We build small analysis and coating systems, and need a turbomolecular vacuum pump for their chambers.
The maker is a vacuum equipment works with machining, sheet metal, pressing, grinding, balancing and clean assembly, and suppliers for castings, forgings, mouldings, heat treatment, motors, bearings and seals.

1. Volume: 1,500 pumps a year.
2. Inlet: ISO-K 100 flange (130 mm outside, 12 mm thick, 102 mm recess). The pump hangs below the chamber, axis vertical. Outlet: KF16.
3. Room: 210 mm high, body 160 mm across, no fitting more than 100 mm from the axis. Mass: 7 kg at most.
4. Nitrogen pumping speed 250 l/s. Hydrogen compression 1,000,000. Base pressure 1e-8 mbar with a rubber inlet seal, after an 80 °C bake of the flange.
5. It must work against up to 10 mbar at the outlet, which is what our dry backing pumps hold.
6. It runs from our controller: 54 V three-phase, up to 1,000 Hz and 150 W. The plug is a six-contact bayonet, shell size 10: phases on B, C, D, earth on E, temperature sensor on A and F. Full speed within 4 minutes.
7. Ambient 5 to 35 °C, in still air when there is no gas load. The controller cuts power above 60 °C at the sensor. Our add-on cooling plate needs four M5 threads on a 116 mm circle underneath.
8. Venting by hand, without tools; a 5 l chamber must not rise faster than 20 mbar/s.
9. An inrush of air at full speed, with 300 mbar across the moving parts, must not make them touch fixed ones.
10. If the rotor seizes or bursts at speed, the body must stay shut and hold the pieces.
11. Gases are air, nitrogen, argon, helium and hydrogen. Grease, rubber and wiring stay off the chamber side of the blades. For dirty duty, our nitrogen purge valve screws into an M12 x 1.5 port.
12. Our workshop must be able to change worn bearings and reuse the rotor.

**Design reasoning**

**Tip speed comes from the controller**

A turbomolecular pump works when its blades move about as fast as the gas, and nitrogen averages some 470 m/s. The controller stops at 1,000 Hz. A two-pole motor makes that 60,000 rpm; a four-pole one makes 30,000. The inlet recess is 102 mm, so I take a rotor 100 mm across: π x 0.1 x 1,000 = 314 m/s at the tips. At 30,000 rpm the same speed needs a 200 mm rotor, which a 160 mm body cannot hold. Two poles it is.

The inlet row has 36 blades at 40° on a 56 mm hub. The open ring is π/4 x (10² - 5.6²) = 54 cm², and at 11.8 l/s per cm² it admits 636 l/s of nitrogen. I estimate that 36% is caught, or 230 l/s. That is short of 250, and I come back to it.

Eight rows follow one another. The upper ones are steep, for speed. The lower ones flatten to 16° for compression, and their hubs grow to 82 mm as the gas needs less room.

**Blades stop working long before 10 mbar**

At 10 mbar a nitrogen molecule flies about 7 µm between collisions, and blades spaced millimetres apart no longer pump. Something must drag the gas the rest of the way. I weigh two forms.

A grooved sleeve round a smooth drum could have the 33 mm that I allow for drag stages plus the 26 mm left under the height limit. At a 15° helix, used inside and out, 59 mm gives 2 x 59/sin 15° = 456 mm of channel at 314 m/s.

Smooth discs between spiral-ribbed stators fit into the 33 mm alone. Three stators, ribbed on both faces, give six passes: five of about 130 mm and a shorter first one, some 720 mm at roughly 230 m/s. Length times wall speed is 166 against 143 m²/s, and the spare height stays spare. I choose the discs: three, 104 mm across and 3 mm thick, running 0.25 mm from the ribs.

Rotor and discs are one piece of 7075-T6, turned and then milled on five axes. Separate drag discs would need bores, and a bored disc carries about twice the hoop stress of a solid one. I estimate 170 MPa at the disc roots, a third of yield. A 24 mm bore takes 0.07 kg out of the overhung end. The lowest disc is tapered by 0.3 mm underneath, because it would otherwise dish into its gap at speed.

**Holding it at 1,000 turns a second**

One choice is a magnetic bearing at the inlet and a ball bearing below. Three arms 5 mm wide across the 22 mm inlet ring would cover 330 of 5,390 mm², 6% of a speed that is already short, and a touchdown bearing comes with it. I put two ball bearings below the rotor instead, 46 mm apart, with the motor between them. All grease then lies in the fore-vacuum.

The bearings are bought hybrids, 8 x 22 x 7, with ceramic balls. Two rubber rings round each outer race damp the rotor. I estimate whirl at 60 to 90 and 510 to 770 Hz and shaft bending above 1,330 Hz, so 1,000 Hz lies in a gap. Metal lands 0.07 mm from the races stop a jolt before the rings give too far.

A phosphor bronze disc spring under the lower bearing preloads both, with an estimated 29 N on the lower. An inrush pushes the other way: 0.03 N/mm² x π/4 x 104² = 255 N, far beyond the spring. So there is a shoulder 0.04 mm under the upper outer race to take that thrust.

The shaft is hardened 420 stainless. Its cup is shrunk over the rotor's stub, so that the aluminium tightens as it warms. A nut at the bottom clamps a setting washer, both inner rings, two sleeves and the magnet. The washer is chosen at assembly to centre the discs in their gaps.

**A stack that closes round a one-piece rotor**

Fixed blades must enter from the side, so every stator is two halves. There are 14 bladed halves a pump, 21,000 a year, which justifies press tools: 0.6 mm stainless sheet with the vanes bent up in the die. The six spiral halves are milled from aluminium plate.

Turned rings drop over the rotor, clamp each rim and centre one another. The two uppermost are stainless steel, for a crash, and the others aluminium. The wider discs are at the bottom, so each ring passes what is above its place. On top lies a split steel ring, sprung outward against the housing like a piston ring. It closes the 0.05 mm gap round the rings, which would join the room behind them to the inlet. A wave spring above it presses the stack with 1,400 N, or 950 to 1,850 N if the stack is 0.3 mm short or long. The housing can therefore close metal to metal on its O-ring.

**Air in, heat out**

The vent is a knurled screw in a blind thread, with a 0.7 mm hole through the housing behind it. Ideal choked flow is 0.38 mm² x 0.2 l/s per mm² = 0.076 l/s at atmosphere. With the throttle in the screw, air would leak past it along the loosened thread, and a screw taken right out would leave an open M8 hole. The air enters behind the rings and reaches the last blade row through two notches.

Housing and base are 6061, turned, and anodised black outside, as bare aluminium hardly radiates. The inside, the seam, the sealing faces and the earth contact are masked and stay bare. At speed the pump takes about 20 W. The plain side is π x 0.145 x 0.184 = 0.084 m²; at 8 W/m²K that is a 30 K rise, and in a 35 °C room the sensor would trip. I do not count the inside of the base's 3 mm grooves in still air.

So the housing has four fins, 158 mm across and 8 mm apart, on a 133 mm root. Their faces add 8 x π/4 x (0.158² - 0.133²) = 0.046 m², and the smaller root takes off 0.002. That makes 0.128 m² and a rise of 20/(8 x 0.128) = 20 K. If the faces of the fins cool only half as well, 0.105 m² counts and the rise is 24 K.

Purge gas enters the motor room and leaves past the upper bearing, through a 0.3 mm gap round the setting washer. Motor, bearings, socket, thermistor, wave spring, split ring, standard screws and seals are bought.

**Order of assembly**

The shaft is shrunk on the rotor, and the warm base on the motor's stator. The leads of motor and thermistor are drawn through the base and soldered to the socket. The upper bearing and its retainer go in, then the rotor from above. Sleeves, magnet, lower bearing with its cup and spring, and nut follow from below. The spindle is balanced on its own bearings with screws in two planes. Then come the stator halves and rings, working upward, the split ring, the wave spring, the housing with four M6 screws from below, and last the cover and ports.

**Against the brief**

1. Volume: the processes suit 1,500 a year; not costed.
2. Flanges: met, to the standard sizes. The rotor stays 7.5 mm below the inlet face.
3. Room: met, 184 mm high, 158 mm across, 89 mm to the outlet flange's edge. Mass: met, 6.2 kg.
4. Nitrogen speed: missed, about 230 l/s. The first hub must shrink to 50 mm, the vanes below it must begin as far in, and the core inside them must be thinner to make room. That gives 59 cm² x 11.8 x 0.36 = 250 l/s at best, as blades catch less near the hub; their angles have to be worked out for more, and the speed measured on a pump. Hydrogen compression: missed, about 300,000. More flat rows must go into the spare 26 mm; their number, the whirl and the mass, with 0.8 kg left for all changes, have to be worked out. Base pressure: to be tested. What slips past the split ring flows back to the inlet and limits nitrogen compression. Bake: not shown. The aluminium housing leads the flange's 80 °C down to the base, where the sensor trips at 60 °C, so the heat flow and the cooling it needs have to be worked out.
5. Outlet at 10 mbar: to be tested.
6. Controller: met for power and plug by the two-pole motor, made for 54 V and 150 W, and the socket. The brief doesn't name the temperature sensor; mine is a 30 kohm NTC, and the buyer must say whether the controller reads it. Run-up: to be tested; 11.6 kJ at 150 W is 77 s before losses, and I estimate under three minutes.
7. Still air: to be tested by a run at 35 °C. I estimate 35 + 20 = 55 °C at the sensor, or 59 °C if the fins do half their work, against the 60 °C that trips it. The fins lie level, across the rising air, and if they do less than 0.4 of their work, the sensor trips. The margin is thin; until the run, warm rooms need a fan or the cooling plate, whose threads are there. If the sensor trips in still air, the housing must get more fins. The lower bearing has no sensor, and its spring conducts only 0.036 W/K, so each watt it makes heats it 28 K above the base. How many it makes has to be worked out before release; if the grease gets too hot, flexible copper straps must join cup and base.
8. Vent: met. Ideal flow gives 0.38 x 200/5 = 15 mbar/s, and a real hole passes less. All the air must pass the hole in the housing, so this holds even without the screw.
9. Inrush: to be tested. I estimate that the rotor drops 0.21 mm at worst under 375 mbar, against a 0.235 mm gap at speed, and that the flattest stators bend 0.6 of their 0.8 mm at 300 mbar. Both margins are thin; if anything touches, the disc gaps must grow or the stator sheet must be thicker.
10. Crash: to be tested. The rotor's angular momentum is 2 x 11,600/6,283 = 3.7 N m s. The screws hold 4 x 20.1 x 348 N x 0.066 m = 1,850 N m, enough if the stop takes over 2 ms. The flange's neck, beside the first row, is only 3.5 mm thick. The stack leaves no room for a lining, so its two uppermost rings are steel, 3 mm thick, but beside the first row only a 0.8 mm shield, with the split ring and the wave spring behind it. Whether they hold the pieces, and screws for a quicker stop, have to be worked out.
11. Clean side: met for grease and wiring, only in part for rubber. The O-rings of housing and vent lie in the room behind the rings, which the narrow gap joins to the inlet. The split ring closes that gap but for its own split, 0.3 mm wide, so the ring needs an overlapping split, and what still passes has to be measured. Thread locker on the upper balancing screws also sits just under the first row. Purge port: met. Gases: none of the five attacks these metals and rubbers at the pump's pressures, but how much argon it can pump before the rotor gets too hot has to be tested.
12. Bearings: met in part. With the stack off and the nut undone, magnet and sleeves slide out below and the rotor lifts out whole. It must then be rebalanced, running in vacuum, so the workshop needs a rig for that. Would the buyer take one, or have us balance the spindles?

The model that follows doesn't yet have the smaller hubs, the added flat rows, the overlapping split or screws for a quicker stop. All of them hold up its release, and so do the sum on the steel rings, which comes first, those on the bake and the lower bearing, and the buyer's answers on the rig and the sensor.

design.py (build123d, millimetres) builds the pieces and their assembly, and ends with product, the parts list, where each made piece names the folder of its shop programs. Its other words: bodies: what moves as one, the first standing still; joins: how the copies of a body hold; joints: a tree, each at 0 in the pose drawn; after: joints that move first; flexible: thin and springy; stops: copies that meet at the end of a range; order: each copy with the way it comes from, and how far; show: about six seconds of the product at work; comes_out: pulls right out; along: threaded on before the wire is fixed; yearly: how many are made in a year; spec: the ratings, loads, sizes and flows of such a product; harnesses: wires and cables with their ends, holds and runs, cut to length; tolerances: datums, sizes and fits that matter, by piece. Part 1 of 2:

FILE: design.py
"""Turbomolecular pump: eight blade rows and three spiral drag stators, ISO-K 100 inlet, KF16 foreline."""
from math import cos, degrees, pi, radians, sin, sqrt, tan

from build123d import *


HEIGHT, BODY_D = 184, 145
EDGE, LEAD = 0.3, 0.8  # broken edges; lead-in of seats
FIN_GAP, FIN_PITCH, FIN_ROOT_D = 3, 5.6, 133
BAND_D = BODY_D - 1  # label recess, and the shallow band on the base
PITCH = {3: 0.5, 4: 0.7, 5: 0.8, 6: 1, 8: 1.25, 12: 1.5, 18: 1}
TAP_DRILL = {3: 2.5, 4: 3.3, 5: 4.2, 6: 5, 8: 6.8, 12: 10.5, 18: 17}

# Places round the body, in degrees from +x
VENT_AT, FORELINE_AT, SOCKET_AT, MARK_AT = 0, 270, 200, -11.5
PURGE_AT = 90
BOLT_AT, BOLTS, BOLT_PCD, BOLT_M, BOLT_L = 37.5, 4, 132, 6, 35  # in a rotor crash the seam's friction holds 650 N m, the bolts 1850
MARK_D, MARK_DEPTH = 4, 0.3  # witness mark across the seam

# Base, heights from the floor
SEAM_Z, BASE_FINS, BASE_BAND = 69, 4, (60, 64)
BOLT_HOLE, BOLT_CBORE, BOLT_HEAD_Z = 6.6, 10.5, 44
CBORE_SEAM = 70  # the counterbores' round faces begin near the roots of the grooves that cross them
SPIGOT_D, SPIGOT_PLAY = 117, 0.1
STACK_D = 108
SUMP_Z = 75  # room under the last disc
EXHAUST_D, EXHAUST_R, EXHAUST_Z = 14, 36, 36
DUCT_D, DUCT_R, DUCT_Z = 8, 30.5, 58  # for the leads
PROBE_HOLE, PROBE_R = 3.1, 28.5  # for the thermistor
KIT_M, KIT_PCD, KIT_HOLES = 5, 116, 4  # for a fan or water plate
KIT_TAP, COVER_TAP, SMALL_TAP, PORT_TAP, PURGE_TAP, EARTH_TAP = 10, 8, 7.5, 21.5, 15, 10  # thread depths
PORT_Z, FORELINE_SEAT, FORELINE_CBORE = 43.5, 69, 29
SOCKET_SEAT, SOCKET_POCKET, SOCKET_CORNER, SOCKET_HOLE = 70, 26, 3.5, 14.5
PURGE_Z, PURGE_SEAT, PURGE_SPOT, PURGE_M, PURGE_D = 51, 71, 18, 12, 6
EARTH_Z, EARTH_FLAT, EARTH_M, EARTH_L = 33, 10, 4, 10  # a flat right across takes the cable lug

# Housing, depths from the inlet face
FLANGE_D, FLANGE_T, INLET_D, CLAW_D, CLAW_DEPTH = 130, 12, 102, 125, 2  # ISO-K 100
RING_GROOVE_AT, RING_GROOVE_R, RING_GROOVE_DEPTH = 5, 1.5, 1  # for the snap ring of a bolted collar
NECK_D, NECK_END, CONE_D, SHOULDER = 115, 17.5, 124, 40
HOUSING_FINS, LABEL_BAND = 4, (82, 107.5)
WIDE_D, WIDE_T, WIDE_PITCH, WIDE_FROM = 158, 2, 10, 80  # the housing's fins stand far enough apart for still air
HOUSING_L = HEIGHT - SEAM_Z
VENT_DEPTH, VENT_SEAT, VENT_SPOT, VENT_M, VENT_TAP = 95, 71, 17, 8, 9.5
THROTTLE = 0.7  # at most 76 mbar l/s, or 15 mbar/s with a 5 l chamber, even when the vent screw is right out
SKIRT_L, RAMP_L, LIP, BOLT_TAP = 46, 8, 7, 12  # the ramp leads the spacers into the bore
LABEL_H, LABEL_ARC = 25, 117
LABEL_T = 0.4

# Rotor, depths from the top of the first row
ROTOR_Z, ROTOR_D, BOSS_D, BOSS_H, HUB_BORE = 176, 100, 47, 0.5, 24
BLADE_T, BLADE_GAP = 0.55, 0.8
ROWS = [  # root diameter, height, angle at the tip, blades, gap below
    (56, 4, 40, 36, 7),
    (54, 4, 40, 36, 7),
    (54, 3.4, 30, 36, 4.4),
    (62, 3.4, 20, 32, 4.4),
    (62, 3.4, 20, 32, 4.4),
    (72, 3.4, 16, 30, 4.4),
    (72, 3.4, 16, 30, 4.4),
    (82, 3.4, 16, 30, 0.6)]
# 230 l/s of nitrogen. Compression in blades and spirals together: hydrogen 3e5, helium 5e7, nitrogen about 1e10
ROW_TOPS = [sum(row[1] + row[4] for row in ROWS[:i]) for i in range(len(ROWS) + 1)]
CORE_D, ROOT_R, DRAG_CORE_D, DRAG_ROOT_R, HUB_BORE_L, HUB_BORE_R = 46, 1.5, 32, 2, 56, 4
DISCS, DISC_D, DISC_T, DRAG_PITCH, DRAG_GAP = 3, 104, 3, 11, 0.25
DISC_TAPER = 0.3  # under the lowest disc, which would otherwise dish into its gap at speed
ROTOR_L = ROW_TOPS[-1] + DISCS * DRAG_PITCH
STUB_D, STUB_L, STUB_LEAD, SHRINK = 18, 7, 0.5, 0.05
TRIM_M, TRIM_L, TRIM_TAP, TRIM_HOLES = 3, 4, 5, 8  # balancing screws
TRIM_PLANES = [(CORE_D, ROW_TOPS[1] - ROWS[0][4] / 2), (DRAG_CORE_D, ROTOR_L - 1.5 * DRAG_PITCH - DISC_T / 2)]  # diameter, depth

# Stators and spacers
SHEET, STATOR_D, STATOR_BORE, VANES, VANE_TIP_R, VANE_STEP = 0.6, 105.1, 50, 15, 49, 11.7
SPOKE, GUSSET_W, GUSSET_L, VANE_SLOT, VANE_BEND_R, SPLIT = 0.8, 3, 5, 0.9, 0.6, 0.3
VANE_K = 0.38  # neutral fibre in the bend
STEEP, FLAT = (28, 40), (30, 17)  # radius of the vanes' inner end, their angle
STATOR_ZS = [ROTOR_Z - top + BLADE_GAP for top in ROW_TOPS[-2:0:-1]]  # from the lowest up
FLAT_ZS, STEEP_ZS = STATOR_ZS[:5], STATOR_ZS[5:]
SHORT_SPACER, TALL_SPACER = (zs[1] - zs[0] - SHEET for zs in (FLAT_ZS, STEEP_ZS))
SPIRAL_BORE, WEB, RIBS, RIB_W = 37, 2, 6, 2.5
RIB_AT, RIB_FROM, RIB_TO, RIB_WRAP, RIB_ARCS = 10, 20.5, 50, 200, 5
DRAG_SPACER = DISC_T + 2 * DRAG_GAP
SPIRAL_T = DRAG_PITCH - DRAG_SPACER
STACK_Z = ROTOR_Z - ROTOR_L + DISC_T + DRAG_GAP
SPIRAL_ZS = [STACK_Z + SPIRAL_T / 2 + i * DRAG_PITCH for i in range(DISCS)]
END_RING = STATOR_ZS[0] - SPIRAL_ZS[-1] - SPIRAL_T / 2
# Each ring's skirt comes down round two stator halves, and on over the land of the ring below
SPACER_BORE, NEST_D, DRAG_BORE, DRAG_NEST_D, SKIRT_WALL, NEST_L, LAND_H, NEST_PLAY = 101.2, 105.5, 109, 113, 1.2, 1.5, 1.8, 0.06
NOTCH_W, NOTCH_DEPTH = 4, 2.8
WAVE_BORE, WAVE_D, WAVE_T, WAVE_H, WAVES = 103.8, 107.8, 3, 3.8, 10  # 4.7 high when free; 950 to 1850 N on a stack that is 0.3 short or long
SPLIT_RING = (104, STACK_D, 1)  # bore, outside, thickness; it shuts the gap between stack and housing
SHIELD_D, SHIELD_H = 103.6, 4.2
TOP_RING = HEIGHT - LIP - WAVE_H - SPLIT_RING[2] - STATOR_ZS[-1] - SHEET

# Shaft, bearings and motor
JOURNAL_D, BEARING_D, BEARING_W, RACE_D, LIP_D = 8, 22, 7, 12.5, 18.5
UPPER_Z, LOWER_Z, FLOAT = 58, 12, 0.04  # lower faces of the bearings; end play under the upper race, which takes thrust both ways
# Two rings a bearing, 0.8 to 1.7 kN/mm at speed: the rotor whirls at 60 to 90 and 510 to 770 Hz, runs at 1000, and the shaft bends above 1330
DAMPER, DAMPER_SEAT, DAMPER_GROOVE = (22, 2), 25.4, 4.8
STOP_D = BEARING_D + 0.14  # lands beside the dampers stop a jolt when the discs have used 0.15 of their gap
SHAFT_Z = ROTOR_Z - ROTOR_L
SHAFT_CUP_D, SHAFT_CUP_L, COLLAR_D, SHAFT_M, SHAFT_END_Z = 28, 10, 11.5, 6, 5
SHAFT_CUP_DEPTH, SHAFT_STEP_Z, SHAFT_RELIEF = STUB_L + 0.5, LOWER_Z + 1.5, 2
UNDERCUT_D, UNDERCUT_L, UNDERCUT_R = 7.6, 2, 1
BLEED_D, BLEED_PCD, SHAFT_KEY, SHAFT_KEY_L, SHAFT_KEY_DRILL = 2, 15, 3, 3, 4
NUT_L, NUT_FLATS, NUT_FLAT_L, SLEEVE_BORE = 7, 10, 4, 8.03
MOTOR_D, MOTOR_BORE, MOTOR_L, COIL_D, COIL_L, MOTOR_ROOM_D, MOTOR_ROOM_Z = 48, 19, 18, 43, 6.5, 45, 55
MAGNET_D, MAGNET_L, MAGNET_BORE = 18, 20, 8.01  # it slides on, and the nut clamps it
MOTOR_SEAT = MOTOR_D - 0.06  # still 0.03 tight at 80 C
MOTOR_Z = (UPPER_Z + LOWER_Z + BEARING_W) / 2
SLEEVE_L = UPPER_Z - MOTOR_Z - MAGNET_L / 2
RETAINER_D, RETAINER_PCD, RETAINER_T, RETAINER_Z = 44, 36, 2, UPPER_Z + BEARING_W
RETAINER_BORE, RETAINER_RECESS = COLLAR_D + 0.6, 0.5
RETAINER_SEAT = RETAINER_D + SPIGOT_PLAY  # centres the retainer's bore round the setting washer
WASHER_T = SHAFT_Z - SHAFT_CUP_L - RETAINER_Z
SMALL_M, SMALL_HOLE, HUB_PCD, HUB_SCREWS = 3, 3.4, 32, 3
CUP_D, CUP_H, CUP_ROOM_D, CUP_ROOM_Z, CUP_ROOM_MOUTH = 38, 10, 53, 22, 1
PILOT_D, PILOT_H, PILOT_PLAY = 22, 1, 0.04  # the spring centres the cup, and the base the spring
SPRING_Z, SPRING_T, SPRING_PCD = 10, 0.6, 63
WINDOW_RS, WINDOW_W, WINDOW_ARC = (20, 26.5), 1.6, 107
# The bearings' axial play takes up 0.1 of it: 21 to 39 N over all tolerances, of which the rotor's weight takes 8 off the upper bearing
PRELOAD = 0.6
CUP_Z = SPRING_Z - PRELOAD
COVER_D, COVER_Z, COVER_T, COVER_SPIGOT, COVER_SPIGOT_H, COVER_DISH, COVER_FLOOR = 102, 6, 5.5, 72, 3, 69, 3.5
COVER_PCD, COVER_SCREWS, COVER_M, COVER_HOLE, COVER_SINK, COVER_SCREW_L = 90, 6, 4, 4.5, 9, 12
SPRING_D = COVER_SPIGOT - PILOT_PLAY

# Fittings
KF_D, KF_RIM, KF_TAPER, KF_RECESS, KF_RECESS_L = 30, 3, 15, 17.2, 2.5  # KF16
PORT_L, PORT_NECK, PORT_BORE, PORT_COLLAR, PORT_COLLAR_T = 19, 17, 12, 28.5, 3
KF_BACK = PORT_L - KF_RIM - (KF_D - PORT_NECK) / 2 * tan(radians(KF_TAPER))
PORT_M, PORT_THREAD, PORT_RELIEF, PORT_KEY, PORT_KEY_L = 18, 20, 2, 10, 10
KNOB_D, KNOB_L, KNOB_NECK, KNOB_NECK_L = 16, 15.5, 15.4, 5
VENT_THREAD, VENT_RELIEF, VENT_WAY, VENT_INLET = 9, 2.5, 2, 1.6
SOCKET_D, SOCKET_L, SOCKET_PLATE, SOCKET_T, SOCKET_HOLES = 15, 11, 23.8, 1.6, 18.3  # bayonet shell 10
SOCKET_BORE, SOCKET_BACK, SOCKET_BACK_L, SOCKET_PIN_R, SOCKET_TAIL, SOLDER_CUP_D = 12, 14, 4, 3.3, 8, 1.7
PLUG_COLLAR, PLUG_T, PLUG_L, PLUG_KEY = 17, 3, 12, 6  # DIN 908
PLUG_RING, EARTH_WASHER, LOCK_WASHER = (12, 16, 1.5), (4.3, 9, 0.8), (4.1, 7.6, 0.9)  # bore, outside, thickness
PROBE_D, PROBE_L, PROBE_Z = 3, 12, DUCT_Z - 0.5  # its leads start clear of the hole's edge

# Wiring
PINS = dict(zip("ABCDEF", range(60, -300, -60)))  # degrees round the socket, clockwise seen from outside
PHASES, PHASE_AMPS = [("U", "B", "red"), ("V", "C", "black"), ("W", "D", "brown")], 2.8  # net, pin, colour; 150 W at 54 V
LUG_AT, PHASES_AT, CLIP_AT = 88, 118, 165  # round the cup's room, on the way to the duct
LEDGE_Z, LEDGE_R, WIRE_EDGE = 15.4, 29.8, 0.5  # earth lug and clip are screwed to ledges in the room's wall; chamfer where wires enter a hole
CLIP_D, CLIP_W, CLIP_T, CLIP_REACH, BRAID_PAST = 3.2, 7, 0.5, 6, 5  # it grips four wires in their braid, 3.4 across
BAY_R, BAY_W = 26.8, 18
BAYS = {  # in the room's wall: place, radius to the middle of the round end, width, ceiling
    "leads": (SOCKET_AT - 2, BAY_R, BAY_W, CUP_ROOM_Z),
    "earth lug": (LUG_AT + 7, BAY_R, BAY_W, LEDGE_Z),
    "clip": (CLIP_AT, LEDGE_R, CLIP_W + 1, LEDGE_Z)}  # its sides keep the clip from turning
LUG_T, LUG_TURN, SMALL_WASHER = 0.8, 128, (3.1, 6.2, 0.8)  # the lug is turned so that its wire runs along the wall
LOOP_R, LOOP_L, LOOP_TURNS = 5.8, 26, 2  # the slack in the lead hole lets the socket be soldered 40 off its seat

# Face seals, bore and cord; each lies in a step that squeezes it by a quarter
HOUSING_SEAL, COVER_SEAL, PORT_SEAL, VENT_SEAL, SOCKET_SEAL = (SPIGOT_D, 2), (72, 2.5), (18, 2), (8, 2), (SOCKET_BACK, 2)
SQUEEZED = 0.76

UP, DOWN = (Align.CENTER, Align.CENTER, Align.MIN), (Align.CENTER, Align.CENTER, Align.MAX)
FLIP = Rot(180, 0, 0)


def step(seal):
    """Diameter and depth of the step that holds a face seal."""
    return seal[0] + 2.6 * seal[1], SQUEEZED * seal[1]


def side(angle, radius, z):
    """A place on the body's side, with z pointing outward and y upward."""
    return Rot(0, 0, angle) * Location(Plane.YZ) * Pos(0, z, radius)


def under(angle, radius, z):
    """A place in the base's underside, with z pointing down and x outward."""
    return Rot(0, 0, angle) * Pos(radius, 0, z) * FLIP


def circle(pcd, count, start=0):
    return [tuple(Vector(pcd / 2, 0).rotate(Axis.Z, start + 360 * i / count))[:2] for i in range(count)]


def half_section(*corners):
    """The face that is revolved about z. A corner is (diameter, z) or (diameter, z, chamfer)."""
    points, outline = [Vector(c[0] / 2, 0, c[1]) for c in corners], []
    for i, (corner, p) in enumerate(zip(corners, points)):
        neighbours = points[i - 1], points[(i + 1) % len(points)]
        outline += [p + (q - p).normalized() * corner[2] for q in neighbours] if corner[2:] else [p]
    return Face(Wire.make_polygon(outline))


def groove(root_d, low, high):
    """Corners of a groove in the body's outside, going up."""
    return [(BODY_D, low, EDGE), (root_d, low), (root_d, high), (BODY_D, high, EDGE)]


def fins(low, count):
    return [c for i in range(count) for c in groove(FIN_ROOT_D, low + i * FIN_PITCH, low + i * FIN_PITCH + FIN_GAP)]


def wide_fins():
    """Corners of the housing's fins, going up."""
    lows = [(WIDE_PITCH - WIDE_T) / 2 - WIDE_FROM + i * WIDE_PITCH for i in range(HOUSING_FINS)]
    return [c for low in lows for c in ((FIN_ROOT_D, low), (WIDE_D, low, EDGE), (WIDE_D, low + WIDE_T, EDGE), (FIN_ROOT_D, low + WIDE_T))]


def bore(d, depth, above=0.0):
    """A flat-bottomed hole down from the current places."""
    with Locations((0, 0, above)):
        Cylinder(d / 2, depth + above, align=DOWN, mode=Mode.SUBTRACT)


def wire_hole(d, depth):
    bore(d, depth)
    Cone(d / 2, d / 2 + WIRE_EDGE, WIRE_EDGE, align=DOWN, mode=Mode.SUBTRACT)


def drill_depth(m, depth):
    return depth + 3 * PITCH[m]


def tapped(m, depth):
    bore(m, depth)
    bore(TAP_DRILL[m], drill_depth(m, depth))


def rounded(face, radius, *corners):
    """The half section, with these corners rounded."""
    return face.fillet_2d(radius, [face.vertices().sort_by_distance((d / 2, 0, z))[0] for d, z in corners])


def damper_seat(z):
    """Corners of the bore round a bearing that stands on z, going down."""
    top, bottom = z + (BEARING_W + DAMPER_GROOVE) / 2, z + (BEARING_W - DAMPER_GROOVE) / 2
    return [(STOP_D, top), (DAMPER_SEAT, top), (DAMPER_SEAT, bottom), (STOP_D, bottom)]


def land(outside, nest, inside, z):
    """Corners of the raised seat that carries a stator's rim and centres the ring above, going inward."""
    return [(outside, z - LAND_H, EDGE), (nest - NEST_PLAY, z - LAND_H), (nest - NEST_PLAY, z), (inside, z)]


def skirt(inside, nest, rim):
    """Corners of a ring's underside, over a stator's rim of that thickness, going outward."""
    return [(inside, 0), (nest, 0), (nest, -rim - NEST_L, EDGE), (nest + 2 * SKIRT_WALL, -rim - NEST_L, EDGE)]


def make_housing():
    foot = -HOUSING_L
    ramp, (seal_d, seal_h) = foot + SKIRT_L, step(HOUSING_SEAL)
    with BuildPart() as housing:
        revolve(half_section(
            (BODY_D, foot, EDGE), *groove(BAND_D, -LABEL_BAND[1], -LABEL_BAND[0]), (BODY_D, -WIDE_FROM, EDGE), (FIN_ROOT_D, -WIDE_FROM),
            *wide_fins(), (FIN_ROOT_D, -SHOULDER, EDGE), (CONE_D, -SHOULDER), (NECK_D, -NECK_END), (NECK_D, CLAW_DEPTH - FLANGE_T),
            (CLAW_D, CLAW_DEPTH - FLANGE_T), (CLAW_D, -FLANGE_T), (FLANGE_D, -FLANGE_T, EDGE), (FLANGE_D, 0, EDGE),
            (INLET_D, 0, LEAD), (INLET_D, -LIP), (STACK_D, -LIP), (STACK_D, ramp + RAMP_L), (SPIGOT_D, ramp),
            (SPIGOT_D, foot + seal_h, EDGE), (seal_d, foot + seal_h), (seal_d, foot)), Axis.Z)
        with Locations((0, 0, -RING_GROOVE_AT)):
            Torus(FLANGE_D / 2 + RING_GROOVE_R - RING_GROOVE_DEPTH, RING_GROOVE_R, mode=Mode.SUBTRACT)
        with Locations(*[Pos(*p, foot) * FLIP for p in circle(BOLT_PCD, BOLTS, BOLT_AT)]):
            tapped(BOLT_M, BOLT_TAP)
        with Locations(side(VENT_AT, VENT_SEAT, -VENT_DEPTH)):
            bore(VENT_SPOT, 0, above=3)
            bore(*step(VENT_SEAL))
            bore(VENT_M, VENT_TAP)  # thread milled in a flat-bottomed hole, which leaves a floor for the throttle
            bore(TAP_DRILL[VENT_M], VENT_TAP + PITCH[VENT_M])
            bore(THROTTLE, VENT_SEAT - STACK_D / 2)
        with Locations(side(MARK_AT, BODY_D / 2, foot)):
            bore(MARK_D, MARK_DEPTH, above=1)
    return housing.part


def make_base():
    motor_top, (seal_d, seal_h) = MOTOR_Z + MOTOR_L / 2, step(COVER_SEAL)
    spigot = SPIGOT_D - SPIGOT_PLAY
    with BuildPart() as base:
        revolve(half_section(
            (BODY_D, 0, EDGE), *fins(FIN_GAP, BASE_FINS), *groove(BAND_D, *BASE_BAND), (BODY_D, SEAM_Z, EDGE),
            (spigot, SEAM_Z), *land(spigot, DRAG_NEST_D, DRAG_BORE, STACK_Z), (DRAG_BORE, SUMP_Z),
            (RETAINER_SEAT, SUMP_Z, EDGE), (RETAINER_SEAT, RETAINER_Z), (STOP_D, RETAINER_Z, EDGE), *damper_seat(UPPER_Z),
            (STOP_D, UPPER_Z - FLOAT), (LIP_D, UPPER_Z - FLOAT), (LIP_D, MOTOR_ROOM_Z), (MOTOR_ROOM_D, MOTOR_ROOM_Z),
            (MOTOR_ROOM_D, motor_top), (MOTOR_SEAT, motor_top), (MOTOR_SEAT, CUP_ROOM_Z, LEAD),
            (CUP_ROOM_D, CUP_ROOM_Z), (CUP_ROOM_D, SPRING_Z, CUP_ROOM_MOUTH), (COVER_SPIGOT, SPRING_Z), (COVER_SPIGOT, COVER_Z + seal_h),
            (seal_d, COVER_Z + seal_h), (seal_d, COVER_Z), (COVER_D + 1, COVER_Z), (COVER_D + 1, 0, EDGE)), Axis.Z)
        # From below: bolts, cooling kit, cover, spring
        with Locations(FLIP):
            with PolarLocations(BOLT_PCD / 2, BOLTS, -BOLT_AT), Locations(Rot(0, 0, CBORE_SEAM)):
                bore(BOLT_CBORE, BOLT_HEAD_Z)
                bore(BOLT_HOLE, SEAM_Z)
            with Locations(*circle(KIT_PCD, KIT_HOLES)):
                tapped(KIT_M, KIT_TAP)
        with Locations(*[Pos(*p, COVER_Z) * FLIP for p in circle(COVER_PCD, COVER_SCREWS)]):
            tapped(COVER_M, COVER_TAP)
        with Locations(*[Pos(*p, SPRING_Z) * FLIP for p in circle(SPRING_PCD, HUB_SCREWS)]):
            tapped(SMALL_M, SMALL_TAP)
        # For the wiring: bays, duct, threads for clip and earth lug
        for angle, radius, width, ceiling in BAYS.values():
            with Locations(under(angle, radius, SPRING_Z)):
                bore(width, ceiling - SPRING_Z)
                Box(width, width, ceiling - SPRING_Z, align=(Align.MAX, Align.CENTER, Align.MAX), mode=Mode.SUBTRACT)
        with Locations(under(SOCKET_AT, DUCT_R, CUP_ROOM_Z)):
            wire_hole(DUCT_D, DUCT_Z - CUP_ROOM_Z)
        with Locations(CLIP, LUG):
            tapped(SMALL_M, SMALL_TAP)
        # From above: retainer, thermistor, exhaust
        with Locations(*[(*p, RETAINER_Z) for p in circle(RETAINER_PCD, HUB_SCREWS)]):
            bore(SMALL_M, RETAINER_Z - MOTOR_ROOM_Z)
        with Locations(Rot(0, 0, SOCKET_AT) * Pos(PROBE_R, 0, SUMP_Z)):
            wire_hole(PROBE_HOLE, SUMP_Z - DUCT_Z)
        with Locations(Rot(0, 0, FORELINE_AT) * Pos(EXHAUST_R, 0, SUMP_Z)):
            bore(EXHAUST_D, SUMP_Z - EXHAUST_Z)
        # Ports
        with Locations(side(FORELINE_AT, FORELINE_SEAT, PORT_Z)):
            bore(FORELINE_CBORE, 0, above=5)
            bore(*step(PORT_SEAL))
            tapped(PORT_M, PORT_TAP)
            bore(PORT_BORE, FORELINE_SEAT - EXHAUST_R)
        with Locations(side(PURGE_AT, PURGE_SEAT, PURGE_Z)):
            bore(PURGE_SPOT, 0, above=3)
            tapped(PURGE_M, PURGE_TAP)
            bore(PURGE_D, PURGE_SEAT - MOTOR_ROOM_D / 2 + 1)
        with Locations(side(PURGE_AT, PURGE_SEAT, EARTH_Z)):
            Box(BODY_D, EARTH_FLAT, 3, align=UP, mode=Mode.SUBTRACT)
            tapped(EARTH_M, EARTH_TAP)
        with BuildSketch(side(SOCKET_AT, SOCKET_SEAT, PORT_Z)):
            RectangleRounded(SOCKET_POCKET, SOCKET_POCKET, SOCKET_CORNER)
        extrude(amount=5, mode=Mode.SUBTRACT)
        with Locations(side(SOCKET_AT, SOCKET_SEAT, PORT_Z)):
            bore(*step(SOCKET_SEAL))
            bore(SOCKET_HOLE, SOCKET_SEAT - DUCT_R)  # deburred where it meets the duct
            with GridLocations(SOCKET_HOLES, SOCKET_HOLES, 2, 2):
                tapped(SMALL_M, SMALL_TAP)
        with Locations(side(MARK_AT, BODY_D / 2, SEAM_Z)):
            bore(MARK_D, MARK_DEPTH, above=1)
    return base.part


def blade(root_d, height, angle):
    """A twisted blade, steeper toward its root. Its upper edge leads when the rotor turns anticlockwise."""
    tip, root = ROTOR_D / 2, root_d / 2 - 1
    twist = degrees(height / tan(radians(angle)) / tip)
    land = Pos((tip + root) / 2 - 0.01, 0) * Face.make_rect(tip - root, BLADE_T / sin(radians(angle)))
    return Solid.make_loft([land.outer_wire(), (Pos(0, 0, -height) * Rot(0, 0, -twist) * land).outer_wire()], ruled=True)


def trim_places(count):
    return [side(360 * i / count, d / 2, -depth) for d, depth in TRIM_PLANES for i in range(count)]


def make_rotor():
    """The blade tips run at 314 m/s. It stores 11.6 kJ, with 120 MPa in the hub's bore and 170 at the discs' roots, a third of yield."""
    hub = [(HUB_BORE, BOSS_H, LEAD), (BOSS_D, BOSS_H), (BOSS_D, 0)]
    for (root_d, height, _, _, gap), top in zip(ROWS[:-1], ROW_TOPS):
        hub += [(root_d, -top), (root_d, -top - height), (CORE_D, -top - height), (CORE_D, -top - height - gap)]
    hub += [(ROWS[-1][0], -top) for top in ROW_TOPS[-2:]]  # the last row's hub is the first drag face
    for top in [-ROW_TOPS[-1] - i * DRAG_PITCH for i in range(DISCS)]:
        disc = top - DRAG_PITCH
        hub += [(DRAG_CORE_D, top), (DRAG_CORE_D, disc + DISC_T), (DISC_D, disc + DISC_T), (DISC_D, disc)]
    roots = [(r, [corner for corner in hub if corner[0] == d]) for d, r in ((CORE_D, ROOT_R), (DRAG_CORE_D, DRAG_ROOT_R))]
    hub[-1:] = [(DISC_D, DISC_TAPER - ROTOR_L), (DRAG_CORE_D, -ROTOR_L)]
    stub, end = STUB_D + SHRINK, -ROTOR_L - STUB_L
    section = half_section(*hub, (stub, -ROTOR_L), (stub, end, STUB_LEAD), (0, end), (0, -HUB_BORE_L), (HUB_BORE, -HUB_BORE_L))
    for radius, corners in *roots, (HUB_BORE_R, [(HUB_BORE, -HUB_BORE_L)]):
        section = rounded(section, radius, *corners)
    with BuildPart() as rotor:
        revolve(section, Axis.Z)
        with Locations(*trim_places(TRIM_HOLES)):
            tapped(TRIM_M, TRIM_TAP)
        # The ball cutter's radius at the blades' roots is not drawn
        add([Pos(0, 0, -top) * Rot(0, 0, 360 * i / count) * one for (root_d, height, angle, count, _), top in zip(ROWS, ROW_TOPS)
             for one in [blade(root_d, height, angle)] for i in range(count)])
    return rotor.part


def vane_places():
    return [Rot(0, 0, (VANES / 2 - i) * VANE_STEP) for i in range(VANES)]


def window(inner, clear):
    """Corners of a vane's window, or of the vane, which lies so far clear inside it. The next spoke widens into the rim."""
    near, knee, far = inner - VANE_SLOT + clear, VANE_TIP_R + VANE_SLOT - GUSSET_L, VANE_TIP_R + VANE_SLOT - clear

    def edge(r):
        gusset = GUSSET_W * max(r - knee, 0) / GUSSET_L
        return r, (SPOKE / 2 + clear) / cos(radians(VANE_STEP)) - r * tan(radians(VANE_STEP)) + gusset
    return [(near, -SPOKE / 2), edge(near), edge(knee), edge(far), (far, -SPOKE / 2)]


def bend_length(angle):
    return radians(angle) * (VANE_BEND_R + VANE_K * SHEET)


def stator_half(inner, angle):
    """A half ring of sheet. Each vane is bent up from its spoke and leans against the rotor's blades.
    An inrush of air, 375 mbar across a stage, bends it less than its gap."""
    root = -SPOKE / 2
    hinge = Axis((0, root, SHEET + VANE_BEND_R), (-1, 0, 0))
    with BuildPart() as vane:
        with BuildSketch(Plane.XZ.offset(-root)):
            with Locations((inner, 0)):
                Rectangle(VANE_TIP_R - inner, SHEET, align=Align.MIN)
        revolve(axis=hinge, revolution_arc=angle)
        with BuildSketch(mode=Mode.PRIVATE) as flap:
            Polygon(*[(r, min(y + bend_length(angle), root)) for r, y in window(inner, VANE_SLOT)], align=None)
        extrude(flap.sketch.rotate(hinge, angle), SHEET)
    with BuildPart() as half:
        with BuildSketch():
            Circle(STATOR_D / 2)
            Circle(STATOR_BORE / 2, mode=Mode.SUBTRACT)
            split(bisect_by=Plane.YZ.offset(SPLIT / 2))
            with Locations(*vane_places()):
                Polygon(*window(inner, 0), align=None, mode=Mode.SUBTRACT)
        extrude(amount=SHEET)
        with Locations(*vane_places()):
            add(vane.part)
    return half.part


def make_steep_stator_half():
    return stator_half(*STEEP)


def make_flat_stator_half():
    return stator_half(*FLAT)


def spacer(height, inside=SPACER_BORE, nest=NEST_D, rim=SHEET):
    with BuildPart() as ring:
        revolve(half_section(*skirt(inside, nest, rim), *land(nest + 2 * SKIRT_WALL, nest, inside, height)), Axis.Z)
    return ring.part


def make_tall_spacer():
    return spacer(TALL_SPACER)


def make_short_spacer():
    return spacer(SHORT_SPACER)


def make_drag_spacer():
    """Its skirt holds the spiral halves together, and its lands shut off the way behind them."""
    return spacer(DRAG_SPACER, DRAG_BORE, DRAG_NEST_D, SPIRAL_T)


def make_end_ring():
    """Two notches empty the room behind the rings, and let the vent air in at the last blade row."""
    with BuildPart() as ring:
        revolve(half_section(*skirt(SPACER_BORE, DRAG_NEST_D, SPIRAL_T), *land(DRAG_NEST_D + 2 * SKIRT_WALL, NEST_D, SPACER_BORE, END_RING)), Axis.Z)
        with Locations((0, 0, END_RING)):
            Box(BODY_D, NOTCH_W, NOTCH_DEPTH, align=DOWN, mode=Mode.SUBTRACT)
    return ring.part


def make_top_ring():
    """The shield centres the wave spring, hides it from the blades, and stops before it is pressed flat."""
    with BuildPart() as ring:
        revolve(half_section(*skirt(INLET_D, NEST_D, SHEET), (NEST_D + 2 * SKIRT_WALL, TOP_RING, EDGE), (SHIELD_D, TOP_RING),
                             (SHIELD_D, TOP_RING + SHIELD_H), (INLET_D, TOP_RING + SHIELD_H)), Axis.Z)
    return ring.part


def spiral(start=0, end=RIB_WRAP):
    """A rib's middle line, of tangent arcs. It gains equal area with equal angle, so the channels narrow toward the rim."""
    def point(a):
        return Vector(sqrt(RIB_FROM**2 + (RIB_TO**2 - RIB_FROM**2) * a / RIB_WRAP), 0).rotate(Axis.Z, -a)
    each = (end - start) / RIB_ARCS
    with BuildLine(mode=Mode.PRIVATE) as line:
        arc = ThreePointArc(point(start), point(start + each / 2), point(start + each))
        for i in range(2, RIB_ARCS + 1):
            arc = TangentArc(arc @ 1, point(start + i * each), tangent=arc % 1)
    return line.wire()


def make_spiral_stator_half():
    """The disc above drags gas inward along the upper ribs, the disc below drags it outward again. The halves butt together."""
    top, outside, middle = SPIRAL_T / 2, DRAG_NEST_D - NEST_PLAY, spiral()
    with BuildPart() as half:
        revolve(half_section((SPIRAL_BORE, -WEB / 2), (DRAG_BORE, -WEB / 2), (DRAG_BORE, -top), (outside, -top, EDGE),
                             (outside, top, EDGE), (DRAG_BORE, top), (DRAG_BORE, WEB / 2), (SPIRAL_BORE, WEB / 2)), Axis.Z)
        with BuildSketch(Plane.XY, Plane.XY.rotated((180, 0, 0))):
            with PolarLocations(0, RIBS, RIB_AT):
                SlotArc(middle, RIB_W)
        extrude(amount=top)
        split(bisect_by=Plane.YZ)
    return half.part


def relief(m):
    """Diameter of the groove that a thread runs out into."""
    return m - 1.5 * PITCH[m]


def make_shaft():
    """Tempered at 620 C to 30 HRC: the shrunk cup carries 370 MPa cold and 490 hot, against a yield strength of 750.
    Two holes let the air out from under the rotor's stub. A hexagon key holds the shaft while its nut is turned."""
    collar, neck, end = -SHAFT_CUP_L, SHAFT_STEP_Z - SHAFT_Z, SHAFT_END_Z - SHAFT_Z
    section = half_section(
        (0, -SHAFT_CUP_DEPTH), (STUB_D, -SHAFT_CUP_DEPTH), (STUB_D, 0, EDGE), (SHAFT_CUP_D, 0, EDGE), (SHAFT_CUP_D, collar, EDGE),
        (UNDERCUT_D, collar), (UNDERCUT_D, collar - 1.5 * UNDERCUT_R), (JOURNAL_D, collar - UNDERCUT_L),
        (JOURNAL_D, neck, EDGE), (relief(SHAFT_M), neck), (relief(SHAFT_M), neck - SHAFT_RELIEF), (SHAFT_M, neck - SHAFT_RELIEF),
        (SHAFT_M, end, LEAD), (SHAFT_KEY, end, EDGE), (SHAFT_KEY, end + SHAFT_KEY_DRILL), (0, end + SHAFT_KEY_DRILL))
    with BuildPart() as shaft:
        revolve(rounded(section, UNDERCUT_R, (UNDERCUT_D, collar)), Axis.Z)
        with Locations(*circle(BLEED_PCD, 2)):
            Hole(BLEED_D / 2)
        with BuildSketch(Plane.XY.offset(end)):
            RegularPolygon(SHAFT_KEY / 2, 6, major_radius=False)
        extrude(amount=SHAFT_KEY_L, mode=Mode.SUBTRACT)
    return shaft.part


def bush(length, mouth):
    """Both faces are ground, so that the clamped shaft stays straight."""
    with BuildPart() as part:
        revolve(half_section((SLEEVE_BORE, 0), (COLLAR_D, 0, EDGE), (COLLAR_D, length, EDGE), (SLEEVE_BORE, length, mouth)), Axis.Z)
    return part.part


def make_sleeve():
    return bush(SLEEVE_L, EDGE)


def make_setting_washer():
    """Kept in steps of 0.02 either side of this length; the one is fitted that centres the discs between the spiral stators."""
    return bush(WASHER_T, LEAD)


def make_shaft_nut():
    """Clamps washer, inner rings, sleeves and magnet with 3 kN. Its hexagon takes a socket from below."""
    with BuildPart() as nut:
        revolve(half_section((SHAFT_M, 0), (COLLAR_D, 0, EDGE), (COLLAR_D, NUT_L, EDGE), (SHAFT_M, NUT_L)), Axis.Z)
        with BuildSketch(Plane.XY.offset(NUT_L)):
            Circle(COLLAR_D)
            RegularPolygon(NUT_FLATS / 2, 6, major_radius=False, mode=Mode.SUBTRACT)
        extrude(amount=-NUT_FLAT_L, mode=Mode.SUBTRACT)
    return nut.part


def make_retainer():
    """All purge gas leaves by the narrow gap round the setting washer, which keeps the exhaust off the bearings."""
    with BuildPart() as retainer:
        revolve(half_section((LIP_D, 0), (RETAINER_D, 0, EDGE), (RETAINER_D, RETAINER_T, EDGE), (RETAINER_BORE, RETAINER_T),
                             (RETAINER_BORE, RETAINER_RECESS), (LIP_D, RETAINER_RECESS)), Axis.Z)
        with Locations(*circle(RETAINER_PCD, HUB_SCREWS)):
            Hole(SMALL_HOLE / 2)
    return retainer.part


def make_bearing_cup():
    lip, pilot = LOWER_Z - CUP_Z, PILOT_D - PILOT_PLAY
    with BuildPart() as cup:
        revolve(half_section((LIP_D, -PILOT_H), (pilot, -PILOT_H, EDGE), (pilot, 0), (CUP_D, 0, EDGE), (CUP_D, CUP_H, EDGE),
                             (STOP_D, CUP_H, EDGE), *damper_seat(lip), (STOP_D, lip), (LIP_D, lip)), Axis.Z)
        with Locations(*circle(HUB_PCD, HUB_SCREWS, 60)):
            Hole(SMALL_M / 2)
    return cup.part


def spring_face(stock=0.0):
    """Two staggered rings of windows leave six arms, which bend along the axis and are stiff across it.
    They carry 310 MPa, and lead 0.036 W/K from the lower bearing to the base."""
    with BuildSketch(mode=Mode.PRIVATE) as face:
        Circle(SPRING_D / 2 + stock)
        Circle(PILOT_D / 2 - stock, mode=Mode.SUBTRACT)
        for r, start in zip(WINDOW_RS, (0, 60)):
            with PolarLocations(0, HUB_SCREWS, start):
                SlotArc(Edge.make_circle(r, start_angle=-WINDOW_ARC / 2, end_angle=WINDOW_ARC / 2), WINDOW_W, mode=Mode.SUBTRACT)
        with Locations(*circle(SPRING_PCD, HUB_SCREWS), *circle(HUB_PCD, HUB_SCREWS, 60)):
            Circle(SMALL_HOLE / 2, mode=Mode.SUBTRACT)
    return face.face()


def make_disc_spring():
    # Screwed down it is a shallow cone; it is drawn flat, with the cup sunk into it by the preload
    with BuildPart() as spring:
        extrude(spring_face(), SPRING_T)
    return spring.part


def make_cover():
    spigot, top = COVER_SPIGOT - 0.1, COVER_T + COVER_SPIGOT_H
    with BuildPart() as cover:
        revolve(half_section((0, 0), (COVER_D, 0, EDGE), (COVER_D, COVER_T, EDGE), (spigot, COVER_T), (spigot, top, EDGE),
                             (COVER_DISH, top), (COVER_DISH, COVER_FLOOR), (0, COVER_FLOOR)), Axis.Z)
        with Locations(*[Pos(p) * FLIP for p in circle(COVER_PCD, COVER_SCREWS)]):
            CounterSinkHole(COVER_HOLE / 2, COVER_SINK / 2, counter_sink_angle=90)
    return cover.part


def make_foreline_stub():
    """A hexagon key reaches through the bore to tighten it."""
    with BuildPart() as stub:
        revolve(half_section(
            (PORT_BORE, PORT_KEY_L - PORT_THREAD), (PORT_KEY, PORT_KEY_L - PORT_THREAD), (PORT_KEY, -PORT_THREAD),
            (PORT_M, -PORT_THREAD, LEAD), (PORT_M, -PORT_RELIEF), (relief(PORT_M), -PORT_RELIEF),
            (relief(PORT_M), 0), (PORT_COLLAR, 0, EDGE), (PORT_COLLAR, PORT_COLLAR_T), (PORT_NECK, PORT_COLLAR_T), (PORT_NECK, KF_BACK),
            (KF_D, PORT_L - KF_RIM), (KF_D, PORT_L, EDGE), (KF_RECESS, PORT_L, EDGE), (KF_RECESS, PORT_L - KF_RECESS_L),
            (PORT_BORE, PORT_L - KF_RECESS_L, EDGE)), Axis.Z)
        with BuildSketch():
            RegularPolygon(PORT_KEY / 2, 6, major_radius=False)
        extrude(amount=-PORT_THREAD, mode=Mode.SUBTRACT)
    return stub.part


def make_vent_screw():
    """Air passes the lifted O-ring, enters the neck and leaves by the tip, in front of the housing's throttle."""
    # The knob's diamond knurl is rolled on the lathe and drawn plain
    with BuildPart() as screw:
        revolve(half_section(
            (0, -VENT_THREAD), (VENT_M, -VENT_THREAD, LEAD), (VENT_M, -VENT_RELIEF), (relief(VENT_M), -VENT_RELIEF), (relief(VENT_M), 0),
            (KNOB_NECK, 0), (KNOB_NECK, KNOB_NECK_L), (KNOB_D, KNOB_NECK_L), (KNOB_D, KNOB_L, LEAD), (0, KNOB_L)), Axis.Z)
        bore(VENT_WAY, VENT_THREAD)
        with Locations(side(0, VENT_M / 2, -VENT_RELIEF / 2)):
            bore(VENT_INLET, VENT_M / 2)
    return screw.part


def make_label():
    with BuildPart() as label:
        revolve(half_section((BAND_D, 0), (BAND_D + 2 * LABEL_T, 0), (BAND_D + 2 * LABEL_T, LABEL_H), (BAND_D, LABEL_H)), Axis.Z, LABEL_ARC)
    return label.part


# Bought parts

def ring(inside, outside, length):
    with BuildPart() as part:
        Cylinder(outside / 2, length, align=UP)
        Hole(inside / 2)
    return part.part


def o_ring(inside, cord):
    with BuildPart() as part:
        Torus((inside + cord) / 2, cord / 2)
    return part.part


def hexagon_screw(m, length, head, high, key, vented=False):
    with BuildPart() as screw:
        top = [(head, 0), (head, high, 0.08 * m)] if high else []
        revolve(half_section((0, -length), (m, -length, 0.12 * m), (m, 0), *top, (0, high)), Axis.Z)
        with BuildSketch(Plane.XY.offset(high)):
            RegularPolygon(key / 2, 6, major_radius=False)
        extrude(amount=-0.65 * key, mode=Mode.SUBTRACT)
        if vented:
            Hole(m / 8)
    return screw.part


def cap_screw(m, length, vented=False):
    head, key = {3: (5.5, 2.5), 4: (7, 3), 6: (10, 5)}[m]
    return hexagon_screw(m, length, head, m, key, vented)


def make_split_ring():
    # Drawn as the housing's bore closes it
    with BuildPart() as part:
        add(ring(*SPLIT_RING))
        Box(STACK_D, SPLIT, SPLIT_RING[2], align=(Align.MIN, Align.CENTER, Align.MIN), mode=Mode.SUBTRACT)
    return part.part


def make_wave_spring():
    # Its five nested turns are drawn as one
    def edge(d, rise=(WAVE_H - WAVE_T) / 2, points=12 * WAVES):
        turns = [2 * pi * i / points for i in range(points)]
        return Edge.make_spline([(d / 2 * cos(a), d / 2 * sin(a), rise + rise * cos(WAVES * a)) for a in turns], periodic=True)
    with BuildPart() as spring:
        extrude(Face.make_surface_from_curves(edge(WAVE_BORE), edge(WAVE_D)), WAVE_T, dir=(0, 0, 1))
    return spring.part


def make_cover_screw():
    head = 2.24 * COVER_M
    with BuildPart() as screw:
        revolve(half_section((0, -COVER_SCREW_L), (COVER_M, -COVER_SCREW_L, 0.4), (COVER_M, (COVER_M - head) / 2), (head, 0), (0, 0)), Axis.Z)
        with BuildSketch():
            RegularPolygon(1.25, 6, major_radius=False)
        extrude(amount=-1.8, mode=Mode.SUBTRACT)
    return screw.part


def make_purge_plug():
    neck = 1.5 * PITCH[PURGE_M]
    with BuildPart() as plug:
        revolve(half_section((0, -PLUG_L), (PURGE_M, -PLUG_L, 1), (PURGE_M, -neck), (relief(PURGE_M), -neck), (relief(PURGE_M), 0),
                             (PLUG_COLLAR, 0), (PLUG_COLLAR, PLUG_T, 0.5), (0, PLUG_T)), Axis.Z)
        with BuildSketch(Plane.XY.offset(PLUG_T)):
            RegularPolygon(PLUG_KEY / 2, 6, major_radius=False)
        extrude(amount=-7, mode=Mode.SUBTRACT)
    return plug.part


def make_motor_stator():
    core, end = MOTOR_L / 2, MOTOR_L / 2 + COIL_L
    with BuildPart() as stator:
        revolve(half_section((MOTOR_D, -core, 0.5), (MOTOR_D, core, 0.5), (COIL_D, core), (COIL_D, end, 2), (MOTOR_BORE + 3, end, 2), (MOTOR_BORE + 3, core),
                             (MOTOR_BORE, core), (MOTOR_BORE, -core), (MOTOR_BORE + 3, -core), (MOTOR_BORE + 3, -end, 2), (COIL_D, -end, 2), (COIL_D, -core)), Axis.Z)
    return stator.part


def make_socket():
    top = SOCKET_T + SOCKET_L
    with BuildPart() as socket:
        with BuildSketch():
            RectangleRounded(SOCKET_PLATE, SOCKET_PLATE, 3)
            with GridLocations(SOCKET_HOLES, SOCKET_HOLES, 2, 2):
                Circle(SMALL_HOLE / 2, mode=Mode.SUBTRACT)
        extrude(amount=SOCKET_T)
        revolve(half_section((0, -SOCKET_BACK_L), (SOCKET_BACK, -SOCKET_BACK_L, EDGE), (SOCKET_BACK, 0), (SOCKET_D, 0), (SOCKET_D, top, EDGE),
                             (SOCKET_BORE, top), (SOCKET_BORE, 3), (0, 3)), Axis.Z)
        with Locations(*[side(a, SOCKET_BORE / 2 + 0.5, top - 2.5) for a in (20, 140, 260)]):  # bayonet pins
            Cylinder(1, 2, align=UP)
        with Locations(*[(*p, -SOCKET_TAIL) for p in circle(2 * SOCKET_PIN_R, len(PINS))]):  # contacts and their solder cups
            Cylinder(0.5, SOCKET_TAIL + top - 3, align=UP)
            Cylinder(SOLDER_CUP_D / 2, SOCKET_TAIL - SOCKET_BACK_L, align=UP)
    return socket.part


def make_thermistor():
    with BuildPart() as probe:
        Cylinder(PROBE_D / 2, PROBE_L, align=UP)
    return probe.part


def make_lead_clip():
    """Drawn closed, with its screw on the z axis and its legs on z = 0."""
    with BuildPart() as clip:
        with BuildSketch(Plane.XZ):
            with Locations((-CLIP_REACH, 0)):
                Rectangle(CLIP_REACH + CLIP_W / 2, 2 * CLIP_T, align=Align.MIN)
                with Locations((0, CLIP_T - CLIP_D / 2)):
                    Circle(CLIP_D / 2 + CLIP_T)
                    Circle(CLIP_D / 2, mode=Mode.SUBTRACT)
        extrude(amount=CLIP_W / 2, both=True)
        fillet(clip.edges().filter_by(Axis.Z).group_by(Axis.X)[-1], 0.45 * CLIP_W)
        Hole(SMALL_HOLE / 2)
    return clip.part


def seal_at(place, seal):
    """A face seal in its step under a seat."""
    return place * Pos(0, 0, -step(seal)[1] / 2) * o_ring(*seal)


FORELINE, VENT = side(FORELINE_AT, FORELINE_SEAT, PORT_Z), side(VENT_AT, VENT_SEAT, HEIGHT - VENT_DEPTH)
SOCKET, PURGE = side(SOCKET_AT, SOCKET_SEAT, PORT_Z), side(PURGE_AT, PURGE_SEAT, PURGE_Z)
EARTH, PROBE = side(PURGE_AT, PURGE_SEAT, EARTH_Z), Rot(0, 0, SOCKET_AT) * Pos(PROBE_R, 0, PROBE_Z)
CLIP, LUG = under(CLIP_AT, LEDGE_R, LEDGE_Z), under(LUG_AT, LEDGE_R, LEDGE_Z)

if __name__ == "__main__":
    steep, flat, spiral_half = make_steep_stator_half(), make_flat_stator_half(), make_spiral_stator_half()
    short, sleeve, cover_screw = make_short_spacer(), make_sleeve(), make_cover_screw()
    inner_ring, outer_ring, damper = ring(JOURNAL_D, RACE_D, BEARING_W), ring(RACE_D, BEARING_D, BEARING_W), o_ring(*DAMPER)
    drag_spacer, trim_screw = make_drag_spacer(), hexagon_screw(TRIM_M, TRIM_L, TRIM_M, 0, 1.5, vented=True)
    low_screw = hexagon_screw(SMALL_M, 8, 5.5, 2, 2)  # DIN 7984: the plug's coupling nut locks 2.2 from the socket's plate
    bolt, m3x8, m3x6 = cap_screw(BOLT_M, BOLT_L), cap_screw(SMALL_M, 8), cap_screw(SMALL_M, 6, vented=True)
    vented_m3x8, small_washer = cap_screw(SMALL_M, 8, vented=True), ring(*SMALL_WASHER)
    spring_under, cover_under = SPRING_Z - SPRING_T, COVER_Z - COVER_T

    def halves(zs):
        """Two halves a stage; the splits of neighbouring stages cross."""
        return [Pos(0, 0, z) * Rot(0, 0, 90 * i + turn) for i, z in enumerate(zs) for turn in (0, 180)]

    assembly = Compound(children=[
        Pos(0, 0, 0) * make_base(),  # Base-1
        Pos(0, 0, HEIGHT) * make_housing(),  # Housing-1
        Pos(0, 0, ROTOR_Z) * make_rotor(),  # Rotor-1
        Pos(0, 0, SHAFT_Z) * make_shaft(),  # Shaft-1
        *[Pos(0, 0, ROTOR_Z) * place * trim_screw for place in trim_places(2)],  # Trim screw
        *[place * spiral_half for place in halves(SPIRAL_ZS)],  # Spiral stator half
        *[Pos(0, 0, z + SPIRAL_T / 2) * drag_spacer for z in SPIRAL_ZS[:-1]],  # Drag spacer
        *[place * flat for place in halves(FLAT_ZS)],  # Flat stator half
        *[place * steep for place in halves(STEEP_ZS)],  # Steep stator half
        Pos(0, 0, STATOR_ZS[0] - END_RING) * make_end_ring(),  # End ring-1
        *[Pos(0, 0, z + SHEET) * short for z in FLAT_ZS],  # Short spacer
        Pos(0, 0, STEEP_ZS[0] + SHEET) * make_tall_spacer(),  # Tall spacer-1
        Pos(0, 0, STEEP_ZS[-1] + SHEET) * make_top_ring(),  # Top ring-1
        Pos(0, 0, HEIGHT - LIP - WAVE_H - SPLIT_RING[2]) * make_split_ring(),  # Split ring-1
        Pos(0, 0, HEIGHT - LIP - WAVE_H) * make_wave_spring(),  # Wave spring-1
        Pos(0, 0, RETAINER_Z) * make_setting_washer(),  # Setting washer-1
        *[Pos(0, 0, z) * inner_ring for z in (UPPER_Z, LOWER_Z)],  # Hybrid bearing inner ring
        *[Pos(0, 0, z) * outer_ring for z in (UPPER_Z, LOWER_Z)],  # Hybrid bearing outer ring
        *[Pos(0, 0, z + BEARING_W / 2 + k * DAMPER_GROOVE / 4) * damper for z in (UPPER_Z, LOWER_Z) for k in (-1, 1)],  # Damping ring
        Pos(0, 0, RETAINER_Z) * make_retainer(),  # Retainer-1
        *[Pos(*p, RETAINER_Z + RETAINER_T) * m3x8 for p in circle(RETAINER_PCD, HUB_SCREWS)],  # Retainer screw
        Pos(0, 0, MOTOR_Z) * make_motor_stator(),  # Motor stator-1
        Pos(0, 0, MOTOR_Z - MAGNET_L / 2) * ring(MAGNET_BORE, MAGNET_D, MAGNET_L),  # Motor magnet-1
        *[Pos(0, 0, z) * sleeve for z in (UPPER_Z - SLEEVE_L, LOWER_Z + BEARING_W)],  # Sleeve
        Pos(0, 0, LOWER_Z) * FLIP * make_shaft_nut(),  # Shaft nut-1
        Pos(0, 0, CUP_Z) * make_bearing_cup(),  # Bearing cup-1
        Pos(0, 0, spring_under) * make_disc_spring(),  # Disc spring-1
        *[Pos(*p, spring_under) * FLIP * m3x6 for p in circle(HUB_PCD, HUB_SCREWS, 60) + circle(SPRING_PCD, HUB_SCREWS)],  # Spring screw
        Pos(0, 0, cover_under) * make_cover(),  # Cover-1
        *[Pos(*p, cover_under) * FLIP * cover_screw for p in circle(COVER_PCD, COVER_SCREWS)],  # Cover screw
        seal_at(Pos(0, 0, COVER_Z) * FLIP, COVER_SEAL),  # Cover O-ring-1
        seal_at(Pos(0, 0, SEAM_Z) * FLIP, HOUSING_SEAL),  # Housing O-ring-1
        *[Pos(*p, BOLT_HEAD_Z) * FLIP * bolt for p in circle(BOLT_PCD, BOLTS, BOLT_AT)],  # Housing bolt
        FORELINE * make_foreline_stub(),  # Foreline stub-1
        seal_at(FORELINE, PORT_SEAL),  # Foreline O-ring-1
        VENT * make_vent_screw(),  # Vent screw-1
        seal_at(VENT, VENT_SEAL),  # Vent O-ring-1
        PURGE * Pos(0, 0, PLUG_RING[2]) * make_purge_plug(),  # Purge plug-1
        PURGE * ring(*PLUG_RING),  # Purge sealing ring-1
        SOCKET * make_socket(),  # Socket-1
        seal_at(SOCKET, SOCKET_SEAL),  # Socket O-ring-1
        *[SOCKET * place * Pos(0, 0, SOCKET_T) * low_screw for place in GridLocations(SOCKET_HOLES, SOCKET_HOLES, 2, 2)],  # Socket screw
        PROBE * make_thermistor(),  # Thermistor-1
        CLIP * make_lead_clip(),  # Lead clip-1
        CLIP * Pos(0, 0, 2 * CLIP_T) * small_washer,  # Small lock washer-1
        CLIP * Pos(0, 0, 2 * CLIP_T + SMALL_WASHER[2]) * vented_m3x8,  # Clip screw-1
        LUG * Pos(0, 0, LUG_T) * small_washer,  # Small lock washer-2
        LUG * Pos(0, 0, LUG_T + SMALL_WASHER[2]) * vented_m3x8,  # Earth lug screw-1
        EARTH * ring(*EARTH_WASHER),  # Earth washer-1
        EARTH * Pos(0, 0, EARTH_WASHER[2]) * ring(*LOCK_WASHER),  # Earth lock washer-1
        EARTH * Pos(0, 0, EARTH_WASHER[2] + LOCK_WASHER[2]) * cap_screw(EARTH_M, EARTH_L),  # Earth screw-1
        Pos(0, 0, HEIGHT - (sum(LABEL_BAND) + LABEL_H) / 2) * Rot(0, 0, MARK_AT - LABEL_ARC) * make_label(),  # Label-1
    ])


def made(name, material, finish, **more):
    return {name: {"folder": name.lower().replace(" ", "_"), "material": material, "finish": finish, **more}}


def thread(male, m, start, end):
    return {"male": male, "d": m, "pitch": PITCH[m], "from": list(start), "to": list(end)}


def rubber_ring(size, rubber="FKM"):
    return {"bought": f"ORING {size[0]:g}x{size[1]:g}", "material": f"rubber {rubber}", "finish": "black rubber"}


def stainless(name, grade="A2", **more):
    return {"bought": f"{name} {grade}", "material": f"stainless steel {316 if 'A4' in grade else 304}", "finish": "stainless", **more}


def copies(name, *numbers):
    return [f"{name}-{n}" for n in numbers]


def put(names, way, travel):
    return {"put": [names] if isinstance(names, str) else names, "from": list(way), "travel": travel}


def outward(angle):
    return [cos(radians(angle)), sin(radians(angle)), 0]


def at(place, *point):
    return list((place * Pos(*point)).position)
